**Kick-off: folding six-rotor crop-spraying drone, 16 litres**

Small farms and spraying contractors order from our dealers' catalogue. They need to treat wet, steep or small plots where a tractor does damage. We will build a battery-powered six-rotor drone with folding arms and propellers, about 300 a year. It is a mid-priced product: cost matters, but not ahead of reliability.

What it must do:
- Carry 16 litres of spray and fly for 9 minutes on one charge, starting with a full tank.
- Give at least twice its full take-off weight in thrust, for gusts.
- Spray 1.8 to 3 litres a minute, adjustable in flight, and wet a strip 4 m wide from 2 m above the crop.
- Weigh no more than 28 kg with battery and an empty tank, so that two people can lift it.
- Fit a 2.7 m circle ready to fly. Folded, fit a 1.3 m circle and stand no higher than 0.9 m, for a pickup bed.
- Be unfolded by one person, without tools, in three minutes.
- Take a landing at 1.5 m/s with a full tank without lasting bends, and stand on a 20 degree slope.
- Keep the other rotors powered if one motor circuit shorts.
- Live with farm chemicals, drifting spray and a rinse after work. The electronics in the hub must stay dry.

Dealers already stock the battery and its charger: 44.4 V, 22 Ah, 182 x 206 x 61 mm, 5.6 kg, with a 350 A slow fuse. The drone must take that pack, and it must change quickly in the field.

We are a small farm-machinery works, at home in metal. We do no composite work, and two fitters will assemble every machine, so nothing may depend on hand fitting.

The designer's answer:

**What has to be lifted**

The tank holds 16 kg. With carbon tubes and plates I would aim for 22.3 kg dry, but the works can't process carbon. In aluminium I expect about 25 kg, still to be weighed, so I size everything for 41 kg, or 402 N. Each rotor then hovers at 6.8 kg. Twice the weight asks for 134 N a rotor; I design for 165 N. That load, 814 mm from the centre, governs the arms.

**Propellers against the pickup bed**

A larger disc saves power, but neighbouring tips must clear. Propellers of 762 mm on a motor circle of 814 mm radius leave 814 - 762 = 52 mm between tips and sweep 2,390 mm. Propellers of 864 mm would just fit the 2.7 m circle, but the longer arms would fold to about 1.30 m, with no margin. Propellers of 711 mm would need about 7% more hover power.

The arms swing level, through 115 degrees, about upright pivots 330 mm from the centre. Folding them upward would put their ends about 1.2 m above the ground. Arms that come off would mean opening six power connections in the field. Folded, the craft fits a 1.14 m circle. A few degrees more and each tube would meet the next joint.

**Keeping play out of the joint**

At the fold, thrust gives 165 N x 0.484 m = 80 N m. A side latch 50 mm from its pivot would turn 0.1 mm of play into about 1 mm at the rotor. Instead, each half of the joint ends in half a cone. A sleeve on an M48 x 2 thread draws its conical mouth over both halves. Eight turns, 16 mm, free the joint by hand. Whether the half cones and the pivot bear the 80 N m, and stay free of play as they wear, has still to be worked out and tested. The pivot stands beside the tube, so the bore stays open for the harness.

Both halves start as one extruded 6061 section, a ring with a rib, which is sawn, turned and milled. Two disc springs hold a folded arm by friction.

**Tubes and hub**

Arm tubes are 40 x 1.5 mm 6061, sawn and drilled. The worst section is at the outer clamp of a side arm: 165 N x 703 mm / 1,683 mm3 = 69 MPa. Tubes are bonded into slit sockets. Collars shut the sockets, and peg screws enter the tube at its sides, where lift causes least stress.

The hub is two laser-cut 2 mm plates, 50 mm apart, with split clamps between them. A welded hub would need straightening, and a tube could not be changed. The canopy is waisted, so the side arms have only 38 mm between clamps: 165 x 708 / 38 = 3.1 kN on the inner one. The other four arms have 92 mm and see 1.2 kN.

**Motor and blade**

| Per rotor | Needed | Available |
|---|---|---|
| Torque in hover | 2.4 N m | 2.8 N m rated |
| Torque at 165 N | 6.1 N m | 7 N m peak |

A direct-drive outrunner needs no gearbox. At 120 rpm a volt it gives 0.08 N m an ampere, so full thrust takes about 77 A from an 80 A controller. I buy the stator, windings and magnets, and turn the base, bell and shaft. Thrust passes from a shaft circlip through the lower 6001 bearing to a shoulder in the base; a 6901 steadies the top.

Six blades of each hand are moulded in PA6-GF30. I estimate a pull of 1.9 kN at full speed, to be confirmed by weighing blades. On a 19 mm bush in a 10 mm deep eye that is 1,900 / (19 x 10) = 10 MPa. The tongue is 28 x 4.4 mm and runs into the aerofoil without a step.

The motor mount is a milled 6063 extrusion. Its ring grips the tube and houses the controller, and its deck carries the motor. Side windows let in cooling air and drain water.

**Liquid and battery low, between the legs**

The tank is rotationally moulded HDPE with a 3 mm wall, which suits the chemicals and this volume; blow moulding would need a dearer tool. Two 12 mm bars run through tubes welded across it and screw to clamps on the legs. They carry the tank and stop the clamps sliding down the splayed legs. The battery lies in a well on top, on a bent tray under one strap.

A 5 l/min pump feeds eight size 01 tips under the side and rear motors. They pass 1.5 l/min at 0.7 bar and 3.4 l/min at 3.5 bar.

**Landing**

A full craft at 1.5 m/s brings 41 x 1.5² / 2 = 46 J. Legs and skids are 20 x 1.5 mm tube in 7075, which bends further before it yields than 6061. Moulded nylon seats and tees join them. The skids stand 624 mm apart and are 500 mm long.

**Current, leads and hoses**

Hover takes 4,650 W / 44.4 V = 105 A. With the pack's 350 A fuse alone, a short in one arm would stop all six rotors, so the board under the hub gives each arm its own 90 A fuse, soldered to its underside. Each arm's leads share a 12 mm jacket, and a set spiral in the outer tube takes up the fold. Hoses run under the arms on clips. The main plug on the right rear leg cuts every drive. Sponge seals close the canopy rim, arm openings and belly cover, and a bung shuts each root tube.

**Putting it together**

Joints, motors and arms are built on the bench. Root tubes are laid on dowels in the lower clamps and capped, so the top plate can come off without releasing them. Then come the arms, landing gear, tank, harnesses and canopy, then the balanced propellers and, last, the battery. For service, two knobs free the canopy. A motor pod unplugs at the board and the flight controller and leaves with its harness.

**Check against the brief**

| Target | Verdict |
|---|---|
| 16 litres | About 17 to the brim by estimate; to be tested by filling |
| 9 minutes | 105 A x 0.15 h = 15.8 Ah, 72% of the pack, by calculation; to be tested in flight |
| Twice the weight in thrust | 6 x 165 / 402 = 2.5 at nominal voltage; to be tested on a low pack |
| 1.8 to 3 l/min | 1.5 to 3.4 by the tips' ratings, set in flight through the pump's driver; to be tested with the losses in hoses and drip valves |
| 4 m strip from 2 m | 2 x (0.81 + 2 tan 40° / cos 34°) = 5.7 m by geometry, with fans that lean 34 degrees; evenness under downwash to be tested |
| 28 kg dry | About 25 kg expected; to be weighed |
| 2.7 m circle in flight | Met: 2.39 m |
| Folded 1.3 m, 0.9 m high | Met: 1.14 m and 0.78 m, to the top of the satellite receiver |
| Three minutes, no tools | No tools needed; time to be tested |
| Landing at 1.5 m/s | To be tested by dropping |
| 20 degree slope | About 23 degrees fore and aft with an empty tank, if the mass centre is then 580 mm up; to be tested |
| Motor short | Each arm has its own fuse; power and control on the other five rotors to be tested |
| Chemicals, dry hub | To be tested with spray and rinse |
| Given battery | Size met: 182 mm in a 200 mm well, 206 mm between tray lips 211 mm apart; the change, one strap and one plug, to be timed |
| No hand fitting | Missed: each propeller is balanced by scraping a blade; balance weights, or propellers supplied balanced, have to be worked out |
| Mid price | Not costed |

The weak spots I accept:
- Aluminium costs about 3 kg against carbon.
- The blade bolts clear the motor bell by only 0.8 mm.

Besides the folding joint's strength and wear and the points in the table, three stay open until release:
- All six rotors at their peak draw 480 A, above the slow fuse's 350 A, so full power is for seconds only. Nothing in the model limits that time yet; the flight controller needs a current limit.
- Blade pivots need grease, or blades may stick off straight and shake the craft. How often must be found by running and rinsing them.
- The side arms' short clamp spacing loads the hub hardest. I still have to calculate the stress in its plates and clamp screws.

One I don't accept: nothing senses a sleeve left open, and if the pilot misses the seat line, an arm can fold in flight and the craft falls. Before release, the drone must keep every motor from starting until all six arms are straight and each sleeve is home over both halves of its joint; a test must show this on each arm in turn, with its sleeve short of its seat and with its sleeve screwed home before the arm is unfolded. This need is missed. A sensor on the fixed half of each joint, away from the pivot, could answer both cases, since a sleeve gets there only when it is home on a straight arm. Its kind, its place clear of the folded arms, its switching point and its lead into the hub have to be worked out. The model still lacks this interlock.

design.py (build123d, millimetres) builds the pieces and their assembly, and ends with product, the parts list, where each made piece names the folder of its shop programs. Its other words: bodies: what moves as one, the first standing still; joins: how the copies of a body hold; joints: a tree, each at 0 in the pose drawn; stops: copies that meet at the end of a range; cables: drawn only; order: each copy with the way it comes from, and how far; show: about six seconds of the product at work; carries: the load of its use; yearly: how many are made in a year; spec: the ratings, loads, sizes and flows of such a product; drives: what moves each axis; tools: tool points with their payload; balances: it walks, flies, swims or balances. Part 1 of 4:

FILE: design.py
"""Six-rotor crop sprayer, 16 litres, with folding arms and propellers. The nose is +y."""

import functools
import math

from build123d import *


# ---- Layout; the arms are level when locked
MOTOR_R = 814
ARM_Z = 660
ARMS = (0, 60, 120, 180, 240, 300)
SPRAY_ARMS = (0, 180, 240, 300)
SIDE_ARMS, MAST_ARM = (0, 180), 240
SPIN = {0: -1, 60: 1, 120: -1, 180: 1, 240: -1, 300: 1}  # 1: anticlockwise from above
PROP_ANGLE = {0: 100, 60: 158, 120: 27, 180: 111, 240: 10, 300: 42}
BLADE_LAG = (0, 3, 0, -6, 7, -6, 10, -4, -7, 6, -3, 4)
CLEAR = {3: 3.4, 4: 4.5, 5: 5.5}  # clearance holes
PITCH = {3: 0.5, 4: 0.7, 5: 0.8, 8: 1.25}
PEG_HOLE = 4.1  # takes the tip of a peg screw, or a dowel

TUBE_D, TUBE_WALL = 40, 1.5  # drawn tube, within 0.15
ROOT_START = 61  # from the centre
OUTER_END = 800
HARNESS_D, HARNESS_R, BUNG_Z, BUNG_L = 12, 11.5, 7, 4  # an arm's leads in their jacket, and the bung where they leave the hub
SLACK_START, SLACK_PITCH, SLACK_QUARTERS = 435, 105, 13  # a set spiral in the outer tube gives 73 mm; a fold takes 42

# ---- Hub: two plates with split clamps between them
PLATE_T = 2
CLAMP_W, CLAMP_T, CLAMP_H, CLAMP_GAP = 60, 10, 25, 1
CLAMP_BOLT, CAP_SCREW, CLAMP_SINK = 24.5, 14, (7.5, 10)  # each side of the tube: the clamp's bolts, the top plate's screws; the bolts' counterbore
DOWEL_D, DOWEL_L, DOWEL_PRESS = 4, 6, 0.02  # clocks the root tube at the inner clamp, where it has no bending
INNER_CLAMP_R = 68
OUTER_CLAMP_R = {angle: 106 if angle in SIDE_ARMS else 160 for angle in ARMS}
BOTTOM_Z, TOP_Z = ARM_Z - CLAMP_H - PLATE_T, ARM_Z + CLAMP_H  # undersides of the plates
BOTTOM_INSET, TOP_INSET = 6, 12  # from the canopy's rim
BOTTOM_WINDOW_D, TOP_WINDOW_D = 86, 104
GROMMET_AT, GROMMET_D, GROMMET_LEADS = (0, -80), 16, ((3, 5), (-3, 4))  # a bore for each lead: offset, diameter
STATUS_AT, STATUS_HOLE = (-28, -152), 5
AERIAL_AT, AERIAL_HOLE, AERIAL_D, AERIAL_L, COAX_HOLE = [(-105, 108), (105, 108)], 6.5, 9, 110, 10
CONTROL_SIZE, CONTROL_RISE, CONTROL_SCREWS, CONTROL_SLOT = (156, 96), 8, (142, 82), (37, 12, 60)
CONTROLLER, MODULE, MODULE_Y = (48, 72, 16), (50, 34, 14), 100
BOARD_D, BOARD_T, BOARD_DROP = 112, 3, 10  # the distribution board hangs under the bottom plate
BOARD_SCREW_R, BOARD_SCREW_ANGLES = 50, (30, 150, 270)
XT90_R, XT30_AT, MAIN_PAD_X, MAIN_HOLE_D = 31, ((0, 11), (0, -11)), 13, 8
XT90_PINS, XT30_PINS = (11, 5), (5, 1.8)  # pitch and hole
ARM_FUSE, FUSE_R = (8, 16, 5), 44  # under the board, outside the pins of its arm's socket
COVER_D, COVER_H, COVER_WALL, COVER_BOSS_D, COVER_DRAIN = 124, 20, 2, 8, (0, -40, 2)
MAIN_LEAD_D, LEAD_GROMMET_D, LEAD_SQUEEZE, GROMMET_SQUEEZE = 9.5, 14, 0.3, 1.2  # of rubber, on a lead and in its hole

# ---- Seals of the hub, closed-cell EPDM sponge
GASKET_T, GASKET_FITTED, RIM_SEAL_W, COVER_SEAL_W = 3, 2, 12, 8
ARM_SEAL_T, ARM_SEAL_SQUEEZE = 6, 2
COVER_Z = BOTTOM_Z - GASKET_FITTED  # its rim

# ---- Canopy
CANOPY_Z, CANOPY_WALL = 632, 2.5
CANOPY_QUARTER = [(124, 38), (136, 96), (121, 136), (52, 176)]  # corners of the rim
SKIRT_LEAN, SKIRT_H, BEVEL_LEAN, CANOPY_H = 5, 70, 57, 94
RIDGE_PLAN, RIDGE_LEANS, RIDGE_H = [(24, -30), (50, -30), (58, 118), (18, 118)], (82, 45, 50, 45), 8
HUMP_PLAN, HUMP_LEANS, HUMP_H = [(-40, 72), (40, 72), (40, 116), (-40, 116)], (68, 10, 50, 10), 6
ARCH_R, ARCH_Z, ARCH_LEAN = 27, 33, 3
PUCK_LEAD_D = 3
PUCK_LEAD_Z = CANOPY_Z + ARCH_Z + ARCH_R - PUCK_LEAD_D / 2 - ARM_Z  # the arm's sponge seal holds it under the arch's crown, clear of the top plate
KNOB_Z = 22  # above the rim
BRACKET_W, BRACKET_FOOT, BRACKET_H, BRACKET_BEND_R = 30, 28, 32, 2
BRACKET_SCREWS, BRACKET_SCREW_IN, CLINCH_HOLE = 16, 20, 6.4

# ---- Folding joint; x runs out along the arm from the pivot
FOLD_R, FOLD_ANGLE = 330, 115  # a few degrees more, and the tube would meet the next joint
RING_D, RING_BORE, SOCKET_D, SOCKET_BORE, SOCKET_SLIT = 51, 37, 45, 40.3, (3, 16)
PIVOT_Y, PIVOT_D, KNUCKLE_R, PIVOT_L = 32.5, 6.05, 6.5, 35
EAR_H, TONGUE_EAR_H, FORK_PLAY, FORK_FLOOR = 32, 14, 0.2, 21.5
FOLD_WASHER, PIVOT_WASHER = (6.2, 12.5, 1), (6.4, 12, 1.6)  # bore, diameter, thickness
THRUST_BORE, THRUST_D, THRUST_L = 8.5, 8.45, 9  # a bush that slides in the lower ear brings the springs' force to the tongue
FOLD_DISC, FOLD_DISC_FITTED = (6.2, 12.5, 0.7, 1), 0.8  # two in series press with 600 N: with the pin's friction, 2.6 N m hold a folded arm
FORK_TOP = TONGUE_EAR_H / 2 + FOLD_WASHER[2]
FORK_SAW_D, FORK_SAW_END = 50, 0
LAP_END, LAP_GAP, LAP_CORNER_R = 45, 0.3, 4.5
CONE_START, CONE_D, CONE_END_D = 29, 50.2, 48.5  # a 3 degree cone, half of it on each hinge half
INNER_START, INNER_RING, INNER_SEAT = -46, -20, -12
OUTER_EAR_END, OUTER_SEAT, OUTER_STOP = 14, 56, 106
LOCK_D, LOCK_PITCH, LOCK_RELIEF, LOCK_RELIEF_D, LOCK_THREAD_END = 48, 2, 4, 45.2, 86
LOCK_OVERSIZE = 0.15  # the sleeve's thread is cut so much larger, and is 6H once it is hard anodised
COLLAR_D, COLLAR_BORE, COLLAR_L, COLLAR_PADS, COLLAR_LUG_Z = 49, 45.1, 12, (53, 8), -32  # shuts a slit socket on its tube; the outer one stops the sleeve
COLLAR_PAD_RUN, COLLAR_CORNER_R, COLLAR_SLIT, COLLAR_PINCH_Z = 28, 2.5, 3, -28
COLLAR_X = (INNER_START + COLLAR_L / 2, OUTER_STOP - COLLAR_L / 2)
SLEEVE_D, SLEEVE_START, SLEEVE_THREAD, SLEEVE_END = 55, 31, 54, 78
SLEEVE_TRAVEL = OUTER_STOP - COLLAR_L - SLEEVE_END
SLEEVE_GROOVES, SLEEVE_GROOVE_W, SLEEVE_GROOVE_D = (40, 53, 66), 3, 53
SEAT_MARK_D, SEAT_MARK_W = 49.2, 1  # a line round both halves, which the sleeve's mouth meets when it is home

# ---- Motor mount; x runs out along the arm from the motor's axis
MOUNT_START, MOUNT_END, MOUNT_SEAT = -50, 54, OUTER_END - MOTOR_R
MOUNT_D, MOUNT_BORE, MOUNT_SEAT_D, MOUNT_W, MOUNT_WALL = 45, 38.6, 40.2, 48, 2.4
DECK_Z, DECK_T, WING_W, WING_T = 32, 3.5, 74, 5
MOUNT_BOX_H, CHANNEL_H, WING_CORNER_R = 37, 15.5, 6
INTAKE, INTAKE_Z, INTAKE_DEPTH, SIDE_VENT_D, DECK_VENT_DEPTH = (44, 8), 22.5, 10, 7, 6  # a window in each side lets the motor's air in and water out
POD_PEG_X = -32  # a screw from each side sets the rotor upright and keeps the pod on
KEEL_W, KEEL_Z = 16, -33
PINCH_X, PINCH_Z, SLIT_W, SAW_D, SAW_END = (-43, -29), -27, 1.5, 40, (-24.5, -38)
PORT_Y, PORT_Z, PORT_BOSS, PORT_DEPTH = 18.5, 26, 8, 11  # screws of the lamp cover and the hood
PHASE_X, PHASE_HOLE, PHASE_NOTCH, PHASE_SEAL_Z = 35.5, 17, 12, 17
PHASE_LEAD_D, PHASE_LEAD_R = 4.2, 3.2
HOOD_L, HOOD_W, HOOD_Z, HOOD_WALL, HOOD_CORNER_R, HOOD_BOSS = 27, 48, (21, 45), 2, 5, 3.3
LENS_D, LENS_L, LENS_WALL, LENS_SPIGOT = 40, 13, 2.2, 3
ESC_X, ESC_BOARD_Z, ESC_SHELF_Z = (-12, 25), 6, (-16, -12)
CLIP_R, CLIP_W, CLIP_WALL, CLIP_BORE = (240, 622, 728), 6, 2, TUBE_D
EYE_Z, EYE_BORE, STEM_W = -37, 8.6, 2 * CLIP_WALL + SLIT_W
CLIP_SCREW_Z, CLIP_HOLE = -26.4, 3.2

# ---- Motor
BASE_D, BASE_T, BASE_STEP_D, STATOR_SEAT_D, BASE_H = 82, 6, 58, 54, 31
FOOT_SCREWS = (32, 60)
BASE_VENTS, BASE_VENT_R, BASE_VENT_D = 8, 20.5, 9
STATOR_D, STATOR_Z, STATOR_H, SLOTS, POLES = 86, 11, 16, 36, 42
COIL_R, COIL_OVER, TOOTH_W = (31, 40), 3.5, 2.6
MAGNET_BORE = 87.2
MOTOR_D, ROTOR_BORE, ROTOR_Z = 96, 92.4, (11, 34)
BELL_Z, BELL_ROOF, BELL_TOP, BELL_BOSS_D, BELL_BOSS_Z, BELL_RECESS_D = 30, 38, 41.5, 34, 46, 83
BELL_VENTS, BELL_VENT_W, BELL_VENT_Z, BELL_PRESS = 14, 12, 37.5, 0.1
SHAFT_D, SHAFT_END, SHAFT_HEAD_D, SHAFT_HEAD_H, SHAFT_PRESS, SHAFT_FILLET = 12, 1, 16, 2.5, 0.04, 0.5
LOWER_BEARING, UPPER_BEARING = (17.1, 28, 8), (15.8, 24, 6)  # 6001 and 6901, both C3 and sealed: inner ring, outside, width
LOWER_BEARING_Z, BEARING_FLOAT, BASE_LIP_D = 4, 0.2, 20
BEARING_PRESS, BEARING_SLIP = 0.015, 0.01  # the lower bearing locates, in an N6 seat; the upper one slides to its place in H7
JOURNAL_D = SHAFT_D + 0.006  # k5
SPACER_D, SPACER_BORE, SPACER_L = 15, 12.1, 10
UPPER_BEARING_Z = LOWER_BEARING_Z + LOWER_BEARING[2] + SPACER_L
SHAFT_GROOVE, BORE_GROOVE = (11.5, 1.1), (29.4, 1.3)  # DIN 471 12 x 1 and DIN 472 28 x 1.2

# ---- Propeller, 762 across: about 6.8 kg at 2560 rpm and 2.4 N m, 17 kg at 4070 rpm and 6.1 N m
PIVOT_R, PROP_HUB_W, PROP_HUB_T, PROP_CLAMP_T, PILLAR_L = 31, 28, 9.5, 3, 28
PROP_SCREW_R, PROP_BORE, PILOT_D, PILOT_DEPTH = 11.5, 12, 16.1, 3
PILLAR_FLUTES, PILLAR_FLUTE_D, PILLAR_FLUTE_DEPTH = (-4, 4), 5, 1.5
ROOT_W, ROOT_T, ROOT_L, ROOT_HOLE, TONGUE_T = 28, 10, 20, 19.2, 4.4  # a deep eye round a large bush
BLADE_BUSH_D, BLADE_BUSH_BORE, BLADE_BUSH_SINK, BLADE_BUSH_SEAT = 9.97, 6.1, 2, 10  # the bolt draws clamp and hub tight on this bush, which is let into the hub
BLADE_JOURNAL_D, BLADE_BUSH_PLAY = 19, 0.3
EYE_FILLET, EYE_FILLET_SPAN = 1.5, 60  # radius, and degrees each side of the blade
BLADE_BOLT_HOLE, BLADE_NUT_SINK = 6.2, (16, 4.5)
WASHER_BORE, EYE_WASHER_BORE, WASHER_D, WASHER_T = 10.5, 19.3, 28, 1
BLADE_DISC, DISC_FITTED = (10.2, 20, 0.5, 1.15), 0.9  # bore, diameter, thickness, free height: two in series keep each pivot's friction
PILLAR_H = ROOT_T + 2 * WASHER_T + 2 * DISC_FITTED
CHORD_Z, EDGE_T, LAND_DRAFT = 3, 0.9, 2  # the blade leaves its eye at half height
BLADE_ROWS = [  # from the pivot: x, trailing edge, leading edge, angle, thickness, hollow of the underside and, in the neck, the land at the edges
    (ROOT_L, -ROOT_W / 2, ROOT_W / 2, 0, TONGUE_T, 0, TONGUE_T), (29, -15.5, 14.2, 2.5, 4.5, 0.2, 4), (40, -20, 14.5, 8, 4.5, 0.8, 3), (58, -32, 16, 15, 4.5, 2, 1.6),
    (78, -42, 18, 18.5, 4.5, 3), (102, -45, 19, 18.5, 4.5, 3.2), (134, -42, 19, 15.5, 4.3, 3.1),
    (180, -35, 18, 12, 3.9, 2.7), (230, -28, 16, 9.5, 3.3, 2.2), (280, -21.5, 13, 8, 2.7, 1.7), (318, -16.5, 10, 7, 2.2, 1.3), (339, -13, 7, 6.7, 1.9, 1), (350, -9, 2, 6.6, 1.5, 0.4)]
AEROFOIL = ((0, 0, 0), (0.08, 0.55, 0.35), (0.32, 1, 0.95), (0.65, 0.7, 0.85), (1, 0, 0))  # shares of the chord, the thickness and the hollow

# ---- Drop rods and mast
ROD_D, ROD_WALL, ROD_L = 12, 2, 145
ROD_SOCKET_D, ROD_SOCKET_L, ROD_SOCKET_DEPTH, STUD_D, STUD_L = 17, 45, 30, 8, 12
STUD_RELIEF = (6.2, 2.5)
ROD_TOP = KEEL_Z - ROD_SOCKET_L + ROD_SOCKET_DEPTH
NOZZLE_Z, NOZZLE_SOCKET, NOZZLE_D = ROD_TOP - ROD_L, 16, 20  # the rod's end is the nozzle head's origin
INLET_Z, INLET_L, FORK_Z, FORK_D, NOZZLE_SPLAY, NOZZLE_L = -10, 30, -48, 30, 34, 29
MAST_R, MAST_L, MAST_PAD_Z = 262, 56, 33
MAST_CLAMP_D, MAST_CLAMP_T, MAST_SLIT, MAST_CORNER_R = 46, 14, 3, 4.5
PUCK_D, PUCK_H, PUCK_SOCKET = 56, 13, 12

LEG_D, LEG_WALL, LEG_LEAN, LEG_Y = 20, 1.5, 20, 70
SKID_X, SKID_L, FOAM_D, FOAM_L, FOAM_BORE, PLUG_GRIP = 312, 500, 36, 156, 19.4, 0.5
SKID_Z = FOAM_D / 2
LEG_TOP = (BOTTOM_Z - SKID_Z) / math.cos(math.radians(LEG_LEAN))  # along the leg, from the skid's axis
FITTING_D, FITTING_BORE, SKID_BORE, FITTING_DRAFT, LEAD_IN = 27, 20.1, 20.2, 0.6, 0.6
TEE_D, TEE_L, TEE_H, LEG_FOOT, TEE_BOLT_Z, PLUG_HEAD = 27.6, 40, 50, LEG_D / 2, 34, 3
SEAT_FLANGE, SEAT_T, SEAT_L, SEAT_SCREWS, SEAT_BOLT_Z, SEAT_RIB = (46, 52), 4, 52, (30, 39), -36, 2.4
P_CLAMP_D, P_CLAMP_L, P_CLAMP_EAR, P_CLAMP_SLIT, P_CLAMP_BOLT, P_CLAMP_END = 25, 24, -1, -7, 18, 26
TANK_CLAMP_AT, PLUG_CLAMP_AT = 412, 560  # along the leg
BUNDLE, TIE_AT, TIE_W, TIE_T = ((17, 8), (23.2, 4), (28, 5)), (360, 510), 3.6, 1.2  # hose and leads beside a leg: offset, diameter

# ---- Tank; its core's plan at the belt, rounded outward by TANK_R
TANK_Z, TANK_WALL, TANK_R = 365, 3, 10
INSERT_FLANGE, INSERT_DEPTH, INSERT_D, INSERT_FLANGE_D = 2, 12, 10, 18  # spin-weld bosses
CROSS_BAR_D, CROSS_BAR_DROP, CROSS_BAR_THREAD = 12, 2, 11  # two bars tie the legs and carry the tank
CROSS_TUBE_D, CROSS_TUBE_BORE, CROSS_TUBE_PLAY, TANK_GAP = 18, 12.2, 0.2, 2  # they lie dry, in tubes welded through it
TANK_SIDE = SKID_X - (TANK_Z - SKID_Z) * math.tan(math.radians(LEG_LEAN)) - (P_CLAMP_D / 2 + TANK_GAP + TANK_R) / math.cos(math.radians(LEG_LEAN))
TANK_HALF = [(55, -178), (TANK_SIDE, -108), (TANK_SIDE, 108), (55, 268)]
TANK_UP, TANK_DOWN = (18, 16, LEG_LEAN, 14, 10), (4, 10, 20, 30, 48)  # lean of the tail, quarter, side, bow and nose
TANK_TOP, TANK_DECK, TANK_FLOOR = 97, 65, -88
WELL_W, WELL_END, WELL_LEAN = 200, 118, 20  # the battery's well between the shoulders
FUNNEL_PLAN, FUNNEL_LEANS, FUNNEL_H = [(-78, -140), (78, -140), (78, 0), (-78, 0)], (22, 42, 52, 42), 58
SUMP_Y, SUMP_D, SUMP_Z, OUTLET_D = -95, 48, -178, 16
PANEL_W, PANEL_DEPTH, PANEL_FLANK = 76, 4, 30  # the sunk band down the tail
BEAD_X, BEAD_Y, BEAD_R, BEAD_DEPTH = 58, (52, 140), 14, 5  # stiffen the floor
FILLER_Y, FILLER_D = 205, 80
NECK_D, NECK_PITCH, NECK_H, NECK_FLANGE = 90, 3, 26, (98, 4)
NECK_RELIEF, NECK_BORE_D, STRAINER_RIM = (86, 5), 75, 1.5
CAP_D, CAP_H, CAP_TOP, CAP_THREAD, VENT_D = 104, 22, 4, 12, 6
CAP_FLUTES, CAP_FLUTE_D, CAP_FLUTE_DEPTH, CAP_FLUTE_Z = 12, 18, 3.5, 6
CAP_SEAL, CAP_SEAL_FREE = 1.6, 2.4
PUMP_Y, PUMP_SCREWS, SENSOR_AT, SENSOR_D = 72, (70, 64), (-72, 22), 16
BATTERY, BATTERY_Y, BATTERY_POLES = (182, 206, 61), -28, 20  # a flat pack in the tank's well, whose two leads leave side by side
TRAY_L, TRAY_SLOT, TRAY_SLOTS = 200, (56, 9), (90, 22, 8)
TRAY_T, TRAY_EAR, TRAY_LIP_W, TRAY_LIP_H, TRAY_BEND_R, TRAY_SCREWS = 1.5, 20, 80, 18, 1.5, (130, 226)
STRAP_Y, STRAP_W, STRAP_T = -72, 25, 1.5
PAD, PAD_X = (14, 190, 2), (-82, 0, 82)
TRAY_Z = TANK_Z + TANK_DECK + INSERT_FLANGE
MANIFOLD_Y, MANIFOLD_SCREWS = -112, 24

# ---- Bought units
XT90, XT30, MAIN_PLUG, MAIN_LUG, MAIN_POLES = (21, 10, 18), (10, 5, 12), (32, 16, 30), 14, 15
PHASE_PLUG, PHASE_SOCKET_Z = (16, 13, 8, 5), -6  # body, nose, and their lengths
PORT_H, STATUS_LAMP, CONTROLLER_PAD = 8, (22, 14, 8), (40, 60, 3)
PUMP_FOOT, PUMP_END, PUMP_AXIS, PUMP_PORTS, METER_L, METER_SIDE = 3, 61, -27, (-14, -40), 46, 20
ELBOW_Z, ELBOW_L, SENSOR_L, REDUCER_L = 14, 26, 10, 32
STEM_D, BUSH_SQUEEZE, BUSH_LIP, PUSH_IN = 12, 0.4, 2, 12
MANIFOLD, MANIFOLD_PORT_Y, MANIFOLD_PORT_Z, MANIFOLD_THREAD = (48, 28, 20), 7, -13, 9.5

UP = (Align.CENTER, Align.CENTER, Align.MIN)
DOWN = (Align.CENTER, Align.CENTER, Align.MAX)
LOW = (Align.MIN, Align.MIN)
FAR = 500


def tan(degrees):
    return math.tan(math.radians(degrees))


def cos(degrees):
    return math.cos(math.radians(degrees))


def sin(degrees):
    return math.sin(math.radians(degrees))


def polar(radius, angle, aside=0):
    return radius * cos(angle) - aside * sin(angle), radius * sin(angle) + aside * cos(angle)


def grid(across, along):
    return [(i * across / 2, j * along / 2) for j in (-1, 1) for i in (-1, 1)]


def inset(plan, by):
    """An anticlockwise polygon with its sides moved inward, by one amount or one for each side."""
    by = by if isinstance(by, list) else [by] * len(plan)
    sides = []
    for (x0, y0), (x1, y1), amount in zip(plan, plan[1:] + plan[:1], by):
        nx, ny = (y0 - y1) / math.hypot(x1 - x0, y1 - y0), (x1 - x0) / math.hypot(x1 - x0, y1 - y0)
        sides.append((nx, ny, nx * x0 + ny * y0 + amount))
    return [((c * e - b * f) / (a * e - b * d), (a * f - c * d) / (a * e - b * d)) for (a, b, c), (d, e, f) in zip(sides[-1:] + sides, sides)]


def faceted(plan, leans, levels, at=0, wall=0):
    """A block between two levels, whose flat sides pass through the plan at height at and lean inward as they leave it."""
    way = math.copysign(1, levels[1] - levels[0])
    with BuildPart() as block:
        for z in levels:
            with BuildSketch(Plane.XY.offset(z)):
                Polygon(*inset(plan, [way * (z - at) * tan(lean) + wall / cos(lean) for lean in leans]), align=None)
        loft(ruled=True)
    return block.part


def turned(profile, axis=Axis.Z):
    """A solid of revolution from a closed list of (diameter, place along the axis)."""
    with BuildPart() as solid:
        with BuildSketch(Plane.XZ):
            corners = [(d / 2, s) if axis == Axis.Z else (s, d / 2) for d, s in profile]
            with BuildLine():
                Polyline(*corners, close=True)
            make_face()
        revolve(axis=axis)
    return solid.part


def peg(d, start, end):
    """A round bar between two points."""
    with BuildPart() as bar:
        with BuildSketch(Plane(start, z_dir=Vector(end) - Vector(start))):
            Circle(d / 2)
        extrude(amount=(Vector(end) - Vector(start)).length)
    return bar.part


def tube(d, wall, length, holes=()):
    """A sawn tube along z, with cross holes (diameter, place, direction)."""
    with BuildPart() as pipe:
        with BuildSketch():
            Circle(d / 2)
            Circle(d / 2 - wall, mode=Mode.SUBTRACT)
        extrude(amount=length)
        for hole, z, way in holes:
            add(peg(hole, Vector(0, 0, z) - Vector(way) * d, Vector(0, 0, z) + Vector(way) * d), mode=Mode.SUBTRACT)
    return pipe.part


# ======== Canopy

CANOPY_PLAN = CANOPY_QUARTER + [(-x, y) for x, y in CANOPY_QUARTER[::-1]] + [(-x, -y) for x, y in CANOPY_QUARTER] + [(x, -y) for x, y in CANOPY_QUARTER[::-1]]
CANOPY_END = CANOPY_QUARTER[-1][1]
KNOB_SEAT = Plane((0, -CANOPY_END + KNOB_Z * tan(SKIRT_LEAN), KNOB_Z), x_dir=(1, 0, 0), z_dir=(0, -cos(SKIRT_LEAN), sin(SKIRT_LEAN)))


@functools.cache
def canopy_body(wall=0):
    """The canopy's outside, or with a wall the room inside it."""
    sides, top = len(CANOPY_PLAN), CANOPY_H - wall
    crease = SKIRT_H - wall * (1 / cos(BEVEL_LEAN) - 1 / cos(SKIRT_LEAN)) / (tan(BEVEL_LEAN) - tan(SKIRT_LEAN))
    with BuildPart() as body:
        add(faceted(CANOPY_PLAN, [SKIRT_LEAN] * sides, (0, crease), wall=wall))
        add(faceted(inset(CANOPY_PLAN, SKIRT_H * tan(SKIRT_LEAN)), [BEVEL_LEAN] * sides, (crease, top), SKIRT_H, wall))
        ridge = faceted(RIDGE_PLAN, RIDGE_LEANS, (top, top + RIDGE_H), CANOPY_H, wall)
        add([ridge, ridge.mirror(Plane.YZ), faceted(HUMP_PLAN, HUMP_LEANS, (top, top + HUMP_H), CANOPY_H, wall)])
    return body.part


def arch(more, below):
    """The opening over an arm, as it stands on the rim."""
    radius = ARCH_R + more
    x, z = radius * cos(ARCH_LEAN), ARCH_Z + radius * sin(ARCH_LEAN)
    foot = x + (z + below) * tan(ARCH_LEAN)
    with BuildSketch() as opening:
        with BuildLine():
            ThreePointArc((-x, z), (0, ARCH_Z + radius), (x, z))
            Polyline((x, z), (foot, -below), (-foot, -below), (-x, z))
        make_face()
    return opening.sketch


@functools.cache
def canopy_moulding():
    with BuildPart() as canopy:
        add(canopy_body())
        add(canopy_body(CANOPY_WALL), mode=Mode.SUBTRACT)
        for angle in ARMS:
            with BuildSketch(Plane.YZ.rotated((0, 0, angle)).offset(OUTER_CLAMP_R[angle] - CLAMP_T)):
                add(arch(0, 1))
            extrude(amount=60, mode=Mode.SUBTRACT)
    return canopy.part


def make_canopy():
    with BuildPart() as canopy:
        add(canopy_moulding())
        with Locations(KNOB_SEAT.location, Rot(0, 0, 180) * KNOB_SEAT.location):
            Cylinder(CLEAR[5] / 2, 4 * CANOPY_WALL, mode=Mode.SUBTRACT)
    return canopy.part


def make_arm_seal():
    """Stretched over a root tube; the canopy's arch comes down on its edge."""
    with BuildPart() as seal:
        with BuildSketch():
            add(arch(ARM_SEAL_SQUEEZE, 0))
            with Locations((0, (ARM_Z - CANOPY_Z) / cos(SKIRT_LEAN))):
                Circle(TUBE_D / 2 - ARM_SEAL_SQUEEZE, mode=Mode.SUBTRACT)
        extrude(amount=ARM_SEAL_T)
    return seal.part


def make_rim_seal():
    """Stuck under the bottom plate's edge; the canopy's rim presses on the lip that stands out."""
    with BuildPart() as seal:
        with BuildSketch() as frame:
            Polygon(*CANOPY_PLAN, align=None)
            Polygon(*inset(CANOPY_PLAN, RIM_SEAL_W), align=None, mode=Mode.SUBTRACT)
            fillet(frame.vertices(), 2)
        extrude(amount=GASKET_T)
    return seal.part


# ======== Tank

TANK_PLAN = TANK_HALF + [(-x, y) for x, y in TANK_HALF[::-1]]


@functools.cache
def tank_core():
    """The sharp-edged body that lies TANK_R inside the tank's skin."""
    round_about = lambda leans: [*leans[1:], *leans[-2::-1]]
    top, deck, floor = TANK_TOP - TANK_R, TANK_DECK - TANK_R, TANK_FLOOR + TANK_R
    with BuildPart() as core:
        add(faceted(TANK_PLAN, round_about(TANK_UP), (0, top)))
        add(faceted(TANK_PLAN, round_about(TANK_DOWN), (0, floor)))
        well = WELL_W / 2 + TANK_R * tan(45 - WELL_LEAN / 2)
        add(faceted([(-well, -FAR), (well, -FAR), (well, FAR), (-well, FAR)], [-WELL_LEAN] * 4, (deck, TANK_TOP), deck), mode=Mode.SUBTRACT)
        add(faceted([(-FAR, WELL_END), (FAR, WELL_END), (FAR, FAR), (-FAR, FAR)], [-WELL_LEAN] * 4, (deck, TANK_TOP), deck), mode=Mode.SUBTRACT)
        add(faceted(FUNNEL_PLAN, FUNNEL_LEANS, (floor, floor - FUNNEL_H), floor))
    return core.part


@functools.cache
def tank_body(wall=0):
    """The tank's outside, or with a wall the room inside it."""
    with BuildPart() as body:
        add(tank_core())
        offset(amount=TANK_R - wall, kind=Kind.ARC)
        with BuildPart() as sump:
            with Locations((0, SUMP_Y, SUMP_Z + wall)):
                Cone(SUMP_D / 2 - 2 - wall, SUMP_D / 2 + 1 - wall, FUNNEL_H - wall, align=UP)
            fillet(sump.edges().group_by(Axis.Z)[0], 7 - wall)
        for x in (-BEAD_X, BEAD_X):
            with BuildPart(mode=Mode.SUBTRACT) as bead:
                with Locations(Location((x, sum(BEAD_Y) / 2, TANK_FLOOR + BEAD_DEPTH - BEAD_R), (90, 0, -90))):
                    Cylinder(BEAD_R + wall, BEAD_Y[1] - BEAD_Y[0] + 2 * wall)
                fillet(bead.edges().filter_by(GeomType.CIRCLE), BEAD_R - 2 + wall)
        floor_y, floor_w, reach = TANK_HALF[0][1] - TANK_R + PANEL_DEPTH + wall, PANEL_W + 2 * wall * tan(PANEL_FLANK / 2), 2 * TANK_R
        with BuildPart(mode=Mode.SUBTRACT):
            for z, lean in ((TANK_FLOOR, TANK_DOWN[0]), (0, 0), (TANK_DECK, TANK_UP[0])):
                with BuildSketch(Plane((0, floor_y + abs(z) * tan(lean), z))):
                    Trapezoid(floor_w + 2 * reach / tan(PANEL_FLANK), reach, PANEL_FLANK, align=(Align.CENTER, Align.MAX))
            loft(ruled=True)
    return body.part


# ======== Blades


def blade_section(x, trailing, leading, angle, thick, hollow, land=EDGE_T):
    """An undercambered aerofoil with a drafted land at each edge, thickest at a third of its chord. In the neck the lands grow until it fills the tongue."""
    at = lambda share, rise, draft=0: (y := leading - draft + (trailing - leading + 2 * draft) * share, CHORD_Z + y * tan(angle) + rise)
    back = [at(share, hollow * arch + land + (thick - land) * rise, (land - EDGE_T / 2) * tan(LAND_DRAFT)) for share, rise, arch in AEROFOIL]
    belly = [at(share, hollow * arch, EDGE_T / 2 * tan(LAND_DRAFT)) for share, rise, arch in AEROFOIL]
    with BuildSketch(Plane.YZ.offset(x)) as section:
        with BuildLine():
            Spline(*back)
            Polyline(back[-1], at(1, EDGE_T / 2), belly[-1])
            Spline(*belly[::-1])
            Polyline(belly[0], at(0, EDGE_T / 2), back[0])
        make_face()
    return section.sketch


@functools.cache
def make_blade():
    """For a rotor that turns anticlockwise. It is gated at the heel, so its weld line lies in the tongue, along the pull."""
    parting = CHORD_Z + EDGE_T / 2
    with BuildPart() as blade:
        loft([blade_section(*row) for row in BLADE_ROWS])
        extrude(blade_section(*BLADE_ROWS[0]), amount=ROOT_L, dir=(-1, 0, 0))  # the tongue
        with BuildSketch(Plane.XY.offset(parting)) as eye:
            Circle(ROOT_W / 2)
        extrude(eye.sketch, amount=-parting, taper=1)
        extrude(eye.sketch, amount=ROOT_T - parting, taper=1)
        with BuildPart():  # a fillet above and below, where the tongue leaves the eye
            with BuildSketch(Plane.XZ.rotated((0, 0, -EYE_FILLET_SPAN))):
                low, high, wall = CHORD_Z + 0.1, CHORD_Z + TONGUE_T - 0.1, ROOT_W / 2 - 0.15
                with Locations((wall - 1, low - EYE_FILLET)):
                    Rectangle(1 + EYE_FILLET, high - low + 2 * EYE_FILLET, align=LOW)
                with Locations((wall + EYE_FILLET, low - EYE_FILLET), (wall + EYE_FILLET, high + EYE_FILLET)):
                    Circle(EYE_FILLET, mode=Mode.SUBTRACT)
            revolve(axis=Axis.Z, revolution_arc=2 * EYE_FILLET_SPAN)
        with Locations((0, 0, parting)):
            for height, side in ((ROOT_T - parting, Pos()), (parting, Rot(180, 0, 0))):
                with Locations(side):
                    Cone(ROOT_HOLE / 2, ROOT_HOLE / 2 + height * tan(FITTING_DRAFT), height, align=UP, mode=Mode.SUBTRACT)
    return blade.part


def make_blade_clockwise():
    with BuildPart() as blade:
        add(make_blade())
        mirror(about=Plane.XZ, mode=Mode.REPLACE)
    return blade.part


# ======== Hub

CLAMP_BOLTS, CAP_SCREWS = ([polar(r, angle, side * aside) for angle in ARMS for r in (INNER_CLAMP_R, OUTER_CLAMP_R[angle]) for side in (-1, 1)] for aside in (CLAMP_BOLT, CAP_SCREW))
SEAT_X = SKID_X - LEG_TOP * sin(LEG_LEAN)
SEAT_BOLTS = [(x + dx, y + dy) for x, y in grid(2 * SEAT_X, 2 * LEG_Y) for dx, dy in grid(*SEAT_SCREWS)]
BRACKET_AT = Pos(0, -CANOPY_END + CANOPY_WALL / cos(SKIRT_LEAN) + (BOTTOM_Z + PLATE_T - CANOPY_Z) * tan(SKIRT_LEAN), BOTTOM_Z + PLATE_T)
BRACKET_BOLTS = grid(BRACKET_SCREWS, -2 * (BRACKET_AT.position.Y + BRACKET_SCREW_IN))
BRACKET_NUT = BRACKET_AT.inverse() * Pos(0, 0, CANOPY_Z) * KNOB_SEAT.location * Pos(0, 0, -CANOPY_WALL - PLATE_T) * Rot(180, 0, 0)
BOARD_SCREWS = [polar(BOARD_SCREW_R, angle) for angle in BOARD_SCREW_ANGLES]
MANIFOLD_BOLTS = [(side * MANIFOLD_SCREWS / 2, MANIFOLD_Y) for side in (-1, 1)]


def make_bottom_plate():
    with BuildPart() as plate:
        with BuildSketch() as outline:
            Polygon(*inset(CANOPY_PLAN, BOTTOM_INSET), align=None)
            fillet(outline.vertices(), 6)
            Circle(BOTTOM_WINDOW_D / 2, mode=Mode.SUBTRACT)
        extrude(amount=PLATE_T)
        for d, places in ((CLEAR[4], CLAMP_BOLTS + SEAT_BOLTS + BRACKET_BOLTS + MANIFOLD_BOLTS), (CLEAR[3], BOARD_SCREWS), (GROMMET_D, [GROMMET_AT]), (STATUS_HOLE, [STATUS_AT]), (AERIAL_HOLE, AERIAL_AT)):
            with Locations(*places):
                Hole(d / 2)
    return plate.part


def make_top_plate():
    with BuildPart() as plate:
        with BuildSketch() as outline:
            Polygon(*inset(CANOPY_PLAN, TOP_INSET), align=None)
            fillet(outline.vertices(), 6)
            Circle(TOP_WINDOW_D / 2, mode=Mode.SUBTRACT)
        extrude(amount=PLATE_T)
        for d, places in ((CLEAR[4], CAP_SCREWS), (CLEAR[3], grid(*CONTROL_SCREWS)), (COAX_HOLE, AERIAL_AT)):
            with Locations(*places):
                Hole(d / 2)
    return plate.part


def make_control_plate():
    slot_x, slot_w, slot_l = CONTROL_SLOT
    with BuildPart() as plate:
        with BuildSketch():
            RectangleRounded(*CONTROL_SIZE, 7)
            with Locations((-slot_x, 0), (slot_x, 0)):
                SlotOverall(slot_l, slot_w, rotation=90, mode=Mode.SUBTRACT)  # for the signal leads
        extrude(amount=PLATE_T)
        with Locations(*grid(*CONTROL_SCREWS)):
            Hole(CLEAR[3] / 2)
    return plate.part


def half_clamp():
    with BuildPart() as clamp:
        with BuildSketch(Plane.YZ):
            with Locations((0, CLAMP_GAP / 2)):
                Rectangle(CLAMP_W, CLAMP_H - CLAMP_GAP / 2, align=(Align.CENTER, Align.MIN))
            Circle(TUBE_D / 2, mode=Mode.SUBTRACT)
        extrude(amount=CLAMP_T / 2, both=True)
    return clamp.part


def make_root_clamp():
    """The lower half, screwed to the bottom plate; the cap's bolts go into the other ends of the same holes."""
    with BuildPart() as clamp:
        add(half_clamp())
        with Locations((0, -CLAMP_BOLT), (0, CLAMP_BOLT)):
            Hole(2)
        Hole((DOWEL_D - DOWEL_PRESS) / 2)
    return clamp.part


def make_root_cap():
    """The upper half, which holds its tube with or without the top plate."""
    with BuildPart() as cap:
        add(half_clamp())
        with Locations((0, -CLAMP_BOLT, CLAMP_H), (0, CLAMP_BOLT, CLAMP_H)):
            CounterBoreHole(CLEAR[4] / 2, CLAMP_SINK[0] / 2, CLAMP_SINK[1])
        with Locations((0, -CAP_SCREW), (0, CAP_SCREW)):
            Hole(2)
    return cap.part


def bent_strip(thickness, radius, angle, flat, leg):
    """The section of a strip that lies on v = 0 from u = flat to a bend at u = 0, and rises through angle into a straight leg."""
    at = lambda r, turn, on=0: (-r * sin(turn) - on * cos(turn), radius + thickness - r * cos(turn) + on * sin(turn))
    outer = radius + thickness
    with BuildSketch() as strip:
        with BuildLine():
            Polyline(at(outer, 0), (flat, 0), (flat, thickness), at(radius, 0))
            Polyline(at(outer, angle), at(outer, angle, leg), at(radius, angle, leg), at(radius, angle))
            for r in (radius, outer):
                ThreePointArc(at(r, 0), at(r, angle / 2), at(r, angle))
        make_face()
    return strip.sketch


BRACKET_BEND = 90 + SKIRT_LEAN
BRACKET_SETBACK = (BRACKET_BEND_R + PLATE_T) * tan(BRACKET_BEND / 2)


def make_canopy_bracket():
    with BuildPart() as bracket:
        with BuildSketch(Plane.YZ):
            with Locations((BRACKET_SETBACK, 0)):
                add(bent_strip(PLATE_T, BRACKET_BEND_R, BRACKET_BEND, BRACKET_FOOT - BRACKET_SETBACK, BRACKET_H - BRACKET_SETBACK))
        extrude(amount=BRACKET_W / 2, both=True)
        with Locations((-BRACKET_SCREWS / 2, BRACKET_SCREW_IN), (BRACKET_SCREWS / 2, BRACKET_SCREW_IN)):
            Hole(CLEAR[4] / 2)
        with Locations(BRACKET_NUT):
            Cylinder(CLINCH_HOLE / 2, 3 * PLATE_T, mode=Mode.SUBTRACT)
    return bracket.part


def make_power_board():
    with BuildPart() as board:
        Cylinder(BOARD_D / 2, BOARD_T, align=UP)
        arm_pins = [polar(XT90_R, angle, side * XT90_PINS[0] / 2) for angle in ARMS for side in (-1, 1)]
        small_pins = [(x + side * XT30_PINS[0] / 2, y) for x, y in XT30_AT for side in (-1, 1)]
        for d, places in ((3.2, BOARD_SCREWS), (MAIN_HOLE_D, [(-MAIN_PAD_X, 0), (MAIN_PAD_X, 0)]), (XT90_PINS[1], arm_pins), (XT30_PINS[1], small_pins)):
            with Locations(*places):
                Hole(d / 2)
    return board.part


def belly_cover_body(wall=0):
    with BuildPart() as body:
        with Locations((0, 0, wall - COVER_H)):
            Cone(COVER_D / 2 - wall - (COVER_H - wall) * tan(3), COVER_D / 2 - wall, COVER_H - wall, align=UP)
        fillet(body.edges().group_by(Axis.Z)[0], 4 - wall)
    return body.part


def make_belly_cover():
    with BuildPart() as cover:
        add(belly_cover_body())
        add(belly_cover_body(COVER_WALL), mode=Mode.SUBTRACT)
        with BuildSketch(Plane.XY.offset(COVER_WALL - COVER_H)):
            with Locations(*BOARD_SCREWS):
                Circle(COVER_BOSS_D / 2)
        extrude(amount=GASKET_FITTED + COVER_H - COVER_WALL - BOARD_DROP - BOARD_T, taper=2)
        with Locations(*BOARD_SCREWS):
            Hole(CLEAR[3] / 2)
        with Locations((-MAIN_PAD_X, 0), (MAIN_PAD_X, 0)):
            Hole(LEAD_GROMMET_D / 2)
        with Locations(COVER_DRAIN[:2]):
            Hole(COVER_DRAIN[2] / 2)
    return cover.part


def make_cover_seal():
    return tube(COVER_D - COVER_WALL + COVER_SEAL_W, COVER_SEAL_W, GASKET_T)


# ======== Arms

ROOT_LENGTH = FOLD_R + INNER_SEAT - ROOT_START
ROOT_HOLES, ROOT_DOWEL = (FOLD_R + COLLAR_X[0] - ROOT_START,), INNER_CLAMP_R - ROOT_START  # the pegs' holes lie level, where bending gives no stress
OUTER_LENGTH = OUTER_END - FOLD_R - OUTER_SEAT
OUTER_HOLES = (COLLAR_X[1] - OUTER_SEAT, OUTER_LENGTH + POD_PEG_X - MOUNT_SEAT)


def make_root_tube():
    with BuildPart() as root:
        add(tube(TUBE_D, TUBE_WALL, ROOT_LENGTH, [(PEG_HOLE, z, (0, 1, 0)) for z in ROOT_HOLES]))
        add(peg(PEG_HOLE, (0, 0, ROOT_DOWEL), (TUBE_D, 0, ROOT_DOWEL)), mode=Mode.SUBTRACT)
    return root.part


def make_outer_tube():
    return tube(TUBE_D, TUBE_WALL, OUTER_LENGTH, [(PEG_HOLE, z, (0, 1, 0)) for z in OUTER_HOLES])


EAR_Y = PIVOT_Y + KNUCKLE_R
LAP_BACK = -KNUCKLE_R - LAP_GAP
CONE_SEAT_D = CONE_D + (CONE_END_D - CONE_D) * (SLEEVE_START - CONE_START) / (LAP_END - CONE_START)
# turned outlines, as (diameter, x)
INNER_SOCKET = [(SOCKET_D - 1, INNER_START), (SOCKET_D, INNER_START + 0.5), (SOCKET_D, INNER_RING - 3), (RING_D - 1, INNER_RING), (2 * EAR_Y + 8, INNER_RING)]
INNER_CONE = [(CONE_END_D, LAP_END), (CONE_D, CONE_START), (CONE_D, KNUCKLE_R + 1), (2 * EAR_Y + 8, KNUCKLE_R + 1)]
INNER_BORE = [(SOCKET_BORE + 1, INNER_START), (SOCKET_BORE, INNER_START + 0.5), (SOCKET_BORE, INNER_SEAT), (RING_BORE, INNER_SEAT)]
OUTER_BARREL = [(SOCKET_D - 1, OUTER_STOP), (SOCKET_D, OUTER_STOP - 0.5), (SOCKET_D, LOCK_THREAD_END), (LOCK_D, LOCK_THREAD_END - 1.5), (LOCK_D, LAP_END + LOCK_RELIEF / 2), (CONE_END_D, LAP_END), (CONE_D, CONE_START), (CONE_D, OUTER_EAR_END), (2 * EAR_Y + 8, OUTER_EAR_END)]
OUTER_BORE = [(SOCKET_BORE + 1, OUTER_STOP), (SOCKET_BORE, OUTER_STOP - 0.5), (SOCKET_BORE, OUTER_SEAT), (RING_BORE, OUTER_SEAT)]


def hinge_section():
    """The extrusion that both halves of the joint are cut from: a ring with a rib for the knuckles."""
    with BuildSketch() as section:
        Circle(RING_D / 2)
        Rectangle(EAR_Y, EAR_H, align=(Align.MIN, Align.CENTER))
        Circle(RING_BORE / 2, mode=Mode.SUBTRACT)
    return section.sketch


def socket_cuts(mouth, pegs):
    """The slit under a socket's mouth, the holes for its pegs, and the line that shows the sleeve's seat."""
    width, length = SOCKET_SLIT
    with BuildPart() as slit:
        with BuildSketch():
            with Locations((mouth, 0)):
                SlotOverall(2 * length, width)
        extrude(amount=-RING_D)
    mark = [(SEAT_MARK_D, SLEEVE_START), (RING_D, SLEEVE_START), (RING_D, SLEEVE_START - SEAT_MARK_W), (SEAT_MARK_D, SLEEVE_START - SEAT_MARK_W)]
    return [slit.part, peg(PEG_HOLE, (pegs, -RING_D, 0), (pegs, RING_D, 0)), turned(mark, Axis.X)]


def inner_hinge_plan(knuckle):
    """The inner half seen from above: with its knuckle, or above that, where a bevel stops the folded arm."""
    stop = lambda y: ((KNUCKLE_R - (y - PIVOT_Y) * sin(FOLD_ANGLE + 90)) / cos(FOLD_ANGLE + 90), y)
    stop_start = PIVOT_Y + (KNUCKLE_R - LAP_BACK * cos(FOLD_ANGLE + 90)) / sin(FOLD_ANGLE + 90)
    side = [(LAP_BACK, PIVOT_Y - KNUCKLE_R), (0, PIVOT_Y - KNUCKLE_R), (0, EAR_Y)] if knuckle else [stop(stop_start), stop(EAR_Y)]
    with BuildSketch() as plan:
        Polygon((INNER_START, -RING_D), (LAP_END, -RING_D), (LAP_END, 0), (LAP_BACK, 0), *side, (INNER_START, EAR_Y), align=None)
        for corner, radius in [((LAP_END, 0), LAP_CORNER_R), ((LAP_BACK, 0), LAP_CORNER_R)] + [(side[0], LAP_CORNER_R)] * knuckle:
            fillet(plan.vertices().sort_by_distance((*corner, 0))[0], radius)
        if knuckle:
            with Locations((0, PIVOT_Y)):
                Circle(KNUCKLE_R)
    return plan.sketch


def make_inner_hinge():
    with BuildPart() as half:
        with BuildSketch(Plane.YZ.offset(INNER_START)):
            add(hinge_section())
        extrude(amount=LAP_END - INNER_START)
        add(turned(INNER_BORE[::-1] + INNER_SOCKET + INNER_CONE[::-1] + [(RING_BORE - 2, LAP_END), (RING_BORE - 2, INNER_SEAT)], Axis.X), mode=Mode.INTERSECT)
        with BuildPart(mode=Mode.INTERSECT):
            extrude(inner_hinge_plan(False), amount=RING_D, both=True)
            extrude(inner_hinge_plan(True), amount=TONGUE_EAR_H / 2, both=True)
        add(socket_cuts(INNER_START, COLLAR_X[0]), mode=Mode.SUBTRACT)
        with Locations((0, PIVOT_Y)):
            Hole(PIVOT_D / 2)
    return half.part


def outer_hinge_plan():
    step = LAP_END + LAP_GAP
    with BuildSketch() as plan:
        Polygon((-KNUCKLE_R, 0), (step, 0), (step, -RING_D), (OUTER_STOP, -RING_D), (OUTER_STOP, EAR_Y), (-KNUCKLE_R, EAR_Y), align=None)
        fillet(plan.vertices().group_by(Axis.X)[0], KNUCKLE_R)
        fillet(plan.vertices().sort_by_distance((step, 0, 0))[0], LAP_CORNER_R)
    return plan.sketch


def make_outer_hinge():
    with BuildPart() as half:
        with BuildSketch(Plane.YZ.offset(-KNUCKLE_R)):
            add(hinge_section())
        extrude(amount=OUTER_STOP + KNUCKLE_R)
        add(turned(OUTER_BORE[::-1] + OUTER_BARREL + [(2 * EAR_Y + 8, -KNUCKLE_R), (RING_BORE - 2, -KNUCKLE_R), (RING_BORE - 2, OUTER_SEAT)], Axis.X), mode=Mode.INTERSECT)
        add(turned([(LOCK_RELIEF_D, LAP_END), (RING_D, LAP_END), (RING_D, LAP_END + LOCK_RELIEF), (LOCK_RELIEF_D, LAP_END + LOCK_RELIEF)], Axis.X), mode=Mode.SUBTRACT)
        extrude(outer_hinge_plan(), amount=RING_D, both=True, mode=Mode.INTERSECT)
        with BuildSketch(Plane.XY.offset(FORK_TOP)):  # the fork, cut by a disc that runs out
            with Locations((-FORK_SAW_D, FORK_FLOOR)):
                Rectangle(FORK_SAW_D + FORK_SAW_END, FORK_SAW_D, align=LOW)
            with Locations((FORK_SAW_END, FORK_FLOOR + FORK_SAW_D / 2)):
                Circle(FORK_SAW_D / 2)
        extrude(amount=-2 * FORK_TOP - FORK_PLAY, mode=Mode.SUBTRACT)
        add(socket_cuts(OUTER_STOP, COLLAR_X[1]), mode=Mode.SUBTRACT)
        with Locations((0, PIVOT_Y)):
            Hole(PIVOT_D / 2)
            Cylinder(THRUST_BORE / 2, EAR_H, align=DOWN, mode=Mode.SUBTRACT)
    return half.part


def make_thrust_bush():
    return tube(THRUST_D, (THRUST_D - PIVOT_D) / 2, THRUST_L)


def collar_outline():
    (x, y), (run_x, run_y) = [size / 2 for size in COLLAR_PADS], polar(COLLAR_D / 2, COLLAR_PAD_RUN)
    pad = [(run_x, -run_y), (x, -y), (x, y), (run_x, run_y)]
    with BuildSketch() as outline:
        Circle(COLLAR_D / 2)
        Rectangle(KEEL_W, -COLLAR_LUG_Z, align=(Align.CENTER, Align.MAX))
        fillet(outline.vertices().filter_by_position(Axis.Y, COLLAR_LUG_Z + 1, -COLLAR_D / 4), COLLAR_CORNER_R)
        Polygon(*pad, *[(-x, -y) for x, y in pad], align=None)
    return outline.sketch


def make_socket_collar():
    """Its two peg screws pass through socket and tube and end flush with the bore, which stays free for the harness."""
    with BuildPart() as collar:
        with BuildSketch(Plane.YZ):
            add(collar_outline())
            Circle(COLLAR_BORE / 2, mode=Mode.SUBTRACT)
            Rectangle(COLLAR_SLIT, -COLLAR_LUG_Z, align=(Align.CENTER, Align.MAX), mode=Mode.SUBTRACT)
        extrude(amount=COLLAR_L / 2, both=True)
        add([peg(4, (0, -KEEL_W, COLLAR_PINCH_Z), (0, 0, COLLAR_PINCH_Z)), peg(CLEAR[4], (0, 0, COLLAR_PINCH_Z), (0, KEEL_W, COLLAR_PINCH_Z)), peg(4, (0, -COLLAR_D, 0), (0, COLLAR_D, 0))], mode=Mode.SUBTRACT)
    return collar.part


SLEEVE_OUTSIDE = [(SLEEVE_D - 2, SLEEVE_START), (SLEEVE_D, SLEEVE_START + 1), (SLEEVE_D, SLEEVE_END - 1), (SLEEVE_D - 2, SLEEVE_END)]
SLEEVE_BORE = [(CONE_SEAT_D + 1, SLEEVE_START), (CONE_SEAT_D, SLEEVE_START + 0.5), (CONE_END_D + 0.05, LAP_END), (CONE_END_D + 0.05, SLEEVE_THREAD), (LOCK_D, SLEEVE_THREAD), (LOCK_D, SLEEVE_END)]

def make_lock_sleeve():
    """Knurled, with an M48 x 2 thread behind the cone that draws the two half cones together."""
    with BuildPart() as sleeve:
        add(turned(SLEEVE_OUTSIDE + SLEEVE_BORE[::-1], Axis.X))
        for x in SLEEVE_GROOVES:
            add(turned([(SLEEVE_GROOVE_D, x), (SLEEVE_D + 1, x), (SLEEVE_D + 1, x + SLEEVE_GROOVE_W), (SLEEVE_GROOVE_D, x + SLEEVE_GROOVE_W)], Axis.X), mode=Mode.SUBTRACT)
    return sleeve.part


def hose_clip_moulding():
    with BuildPart() as clip:
        with BuildSketch(Plane.YZ):
            Circle(CLIP_BORE / 2 + CLIP_WALL)
            Rectangle(STEM_W, -EYE_Z, align=(Align.CENTER, Align.MAX))
            with Locations((0, EYE_Z)):
                Circle(EYE_BORE / 2 + CLIP_WALL)
                Circle(EYE_BORE / 2, mode=Mode.SUBTRACT)
            Circle(CLIP_BORE / 2, mode=Mode.SUBTRACT)
            Rectangle(SLIT_W, -EYE_Z, align=(Align.CENTER, Align.MAX), mode=Mode.SUBTRACT)
        extrude(amount=CLIP_W / 2, both=True)
    return clip.part


def make_hose_clip():
    """A ring for the arm tube and an eye for the hose; a screw across the slit between them draws it tight."""
    with BuildPart() as clip:
        add(hose_clip_moulding())
        add(peg(CLIP_HOLE, (0, -STEM_W, CLIP_SCREW_Z), (0, STEM_W, CLIP_SCREW_Z)), mode=Mode.SUBTRACT)
    return clip.part


# ======== Motor mount

PORTS = [(side * PORT_Y, PORT_Z) for side in (-1, 1)]
BASE_VENT_HOLES = [polar(BASE_VENT_R, 360 / BASE_VENTS * (k + 0.5)) for k in range(BASE_VENTS)]  # through the motor's base and the deck
DECK_VENTS = {BASE_VENT_D: [(x, y) for x, y in BASE_VENT_HOLES if abs(y) < abs(x)], SIDE_VENT_D: [(x, y) for x, y in BASE_VENT_HOLES if abs(y) > abs(x)]}


def mount_outline():
    with BuildSketch() as outline:
        Circle(MOUNT_D / 2)
        with Locations((0, DECK_Z)):
            Rectangle(MOUNT_W, MOUNT_BOX_H, align=(Align.CENTER, Align.MAX))
        Rectangle(KEEL_W, -KEEL_Z, align=(Align.CENTER, Align.MAX))
        fillet([v for v in outline.vertices() if v.Y < DECK_Z], 0.8)
    return outline.sketch


def mount_section():
    """The extrusion: a ring for the tube and the controller, a keel, and a deck over a lightening channel."""
    with BuildSketch() as section:
        add(mount_outline())
        with Locations((0, DECK_Z)):
            Rectangle(WING_W, WING_T, align=(Align.CENTER, Align.MAX))
        Circle(MOUNT_BORE / 2, mode=Mode.SUBTRACT)
        with BuildSketch(mode=Mode.SUBTRACT) as channel:
            with Locations((0, DECK_Z - DECK_T)):
                Rectangle(MOUNT_W - 2 * MOUNT_WALL, CHANNEL_H, align=(Align.CENTER, Align.MAX))
            Circle(MOUNT_D / 2, mode=Mode.SUBTRACT)
            with Locations(*PORTS):
                Rectangle(PORT_BOSS, PORT_BOSS, mode=Mode.SUBTRACT)
            fillet(channel.vertices(), 1.2)
    return section.sketch


def mount_plan():
    with BuildSketch() as plan:
        Rectangle(4 * MOUNT_END, MOUNT_W)
        Circle(BASE_D / 2)
        fillet([v for v in plan.vertices() if abs(v.X) < BASE_D and abs(v.Y) > 1], WING_CORNER_R)
    return plan.sketch


def make_motor_mount():
    with BuildPart() as mount:
        with BuildSketch(Plane.YZ.offset(MOUNT_START)):
            add(mount_section())
        extrude(amount=MOUNT_END - MOUNT_START)
        extrude(mount_plan(), amount=MOUNT_D, both=True, mode=Mode.INTERSECT)
        add(turned([(0, MOUNT_START), (MOUNT_SEAT_D + 1, MOUNT_START), (MOUNT_SEAT_D, MOUNT_START + 0.5), (MOUNT_SEAT_D, MOUNT_SEAT), (0, MOUNT_SEAT)], Axis.X), mode=Mode.SUBTRACT)
        with BuildSketch(Plane.XZ):  # the slit of the pinch clamp
            SlotCenterPoint((MOUNT_START, SAW_END[1]), SAW_END, SAW_D)
        extrude(amount=SLIT_W / 2, both=True, mode=Mode.SUBTRACT)
        for x in PINCH_X:
            add([peg(4, (x, -KEEL_W, PINCH_Z), (x, 0, PINCH_Z)), peg(CLEAR[4], (x, 0, PINCH_Z), (x, KEEL_W, PINCH_Z))], mode=Mode.SUBTRACT)
        for y, z in PORTS:
            add([peg(3, (MOUNT_START, y, z), (MOUNT_START + PORT_DEPTH, y, z)), peg(3, (MOUNT_END, y, z), (MOUNT_END - PORT_DEPTH, y, z))], mode=Mode.SUBTRACT)
        with Locations(*grid(*FOOT_SCREWS)):
            Hole(CLEAR[4] / 2)
        with Locations((PHASE_X, 0, 0)):
            Cylinder(PHASE_HOLE / 2, DECK_Z, align=UP, mode=Mode.SUBTRACT)
        for d, places in DECK_VENTS.items():
            with Locations(*[(x, y, DECK_Z) for x, y in places]):
                Hole(d / 2, DECK_VENT_DEPTH)
        for side in (-1, 1):
            with BuildSketch(Plane.XZ.offset(side * MOUNT_W / 2)):
                with Locations((0, INTAKE_Z)):
                    SlotOverall(*INTAKE)
            extrude(amount=-side * INTAKE_DEPTH, mode=Mode.SUBTRACT)
        add(peg(4, (POD_PEG_X, -MOUNT_W, 0), (POD_PEG_X, MOUNT_W, 0)), mode=Mode.SUBTRACT)
        Cylinder(STUD_D / 2, -KEEL_Z, align=DOWN, mode=Mode.SUBTRACT)  # for a drop rod; a drain on the front arms
    return mount.part


def hood_body(wall=0):
    """z runs from the mount's face toward the hub, y upward."""
    with BuildPart() as body:
        with BuildSketch():
            with Locations((0, sum(HOOD_Z) / 2)):
                RectangleRounded(HOOD_W - 2 * wall, HOOD_Z[1] - HOOD_Z[0] - 2 * wall, HOOD_CORNER_R - wall)
        extrude(amount=HOOD_L - wall, taper=1.5)
        fillet(body.edges().group_by(Axis.Z)[-1], 1.2)
    return body.part


def make_mount_hood():
    """Covers the inner end of the channel under the deck."""
    with BuildPart() as hood:
        add(hood_body())
        with BuildPart(mode=Mode.SUBTRACT):
            add(hood_body(HOOD_WALL))
            for x, y in PORTS:  # a boss in each lower corner
                with BuildSketch():
                    with Locations((x + math.copysign(HOOD_BOSS, x), y - HOOD_BOSS)):
                        RectangleRounded(4 * HOOD_BOSS, 4 * HOOD_BOSS, HOOD_BOSS)
                extrude(amount=HOOD_L, taper=-1, mode=Mode.SUBTRACT)
        with Locations(*PORTS):
            Cone(CLEAR[3] / 2 + HOOD_L * tan(FITTING_DRAFT), CLEAR[3] / 2, HOOD_L, align=UP, mode=Mode.SUBTRACT)
    return hood.part


def lens_body(wall=0):
    with BuildPart() as body:
        with BuildSketch():
            Circle(LENS_D / 2 - wall)
        extrude(amount=LENS_L - wall, taper=3)
        fillet(body.edges().group_by(Axis.Z)[-1], 5 - wall)
    return body.part


def make_lamp_cover():
    """Shuts the mount's outer end; z runs outward from that face, y upward."""
    with BuildPart() as cover:
        extrude(mount_outline(), amount=LENS_WALL)
        add(lens_body())
        add(lens_body(LENS_WALL), mode=Mode.SUBTRACT)
        with BuildSketch():
            Circle(MOUNT_BORE / 2 - 0.2)
            Circle(LENS_D / 2 - LENS_WALL, mode=Mode.SUBTRACT)
        extrude(amount=-LENS_SPIGOT)
        with Locations(*PORTS):
            Hole(CLEAR[3] / 2)
    return cover.part


# ======== Motor

SHAFT_TOP = BELL_BOSS_Z + SHAFT_HEAD_H
BASE_OUTSIDE = [(STATOR_SEAT_D - 1, BASE_H), (STATOR_SEAT_D, BASE_H - 0.5), (STATOR_SEAT_D, STATOR_Z), (BASE_STEP_D, STATOR_Z), (BASE_STEP_D, BASE_T), (BASE_D - 2, BASE_T), (BASE_D, BASE_T - 1), (BASE_D, 0)]
LOWER_SEAT_D, LOWER_SEAT_END = LOWER_BEARING[1] - BEARING_PRESS, LOWER_BEARING_Z + LOWER_BEARING[2]
UPPER_SEAT_D, UPPER_SEAT_END = UPPER_BEARING[1] + BEARING_SLIP, UPPER_BEARING_Z + UPPER_BEARING[2] + BEARING_FLOAT
BASE_BORE = [
    (LOWER_SEAT_D + 1, 0), (LOWER_SEAT_D, 0.5), (LOWER_SEAT_D, LOWER_SEAT_END), (UPPER_SEAT_D + 0.6, LOWER_SEAT_END), (UPPER_SEAT_D + 0.6, UPPER_BEARING_Z - 1),
    (UPPER_SEAT_D, UPPER_BEARING_Z), (UPPER_SEAT_D, UPPER_SEAT_END), (BASE_LIP_D, UPPER_SEAT_END), (BASE_LIP_D, BASE_H)]
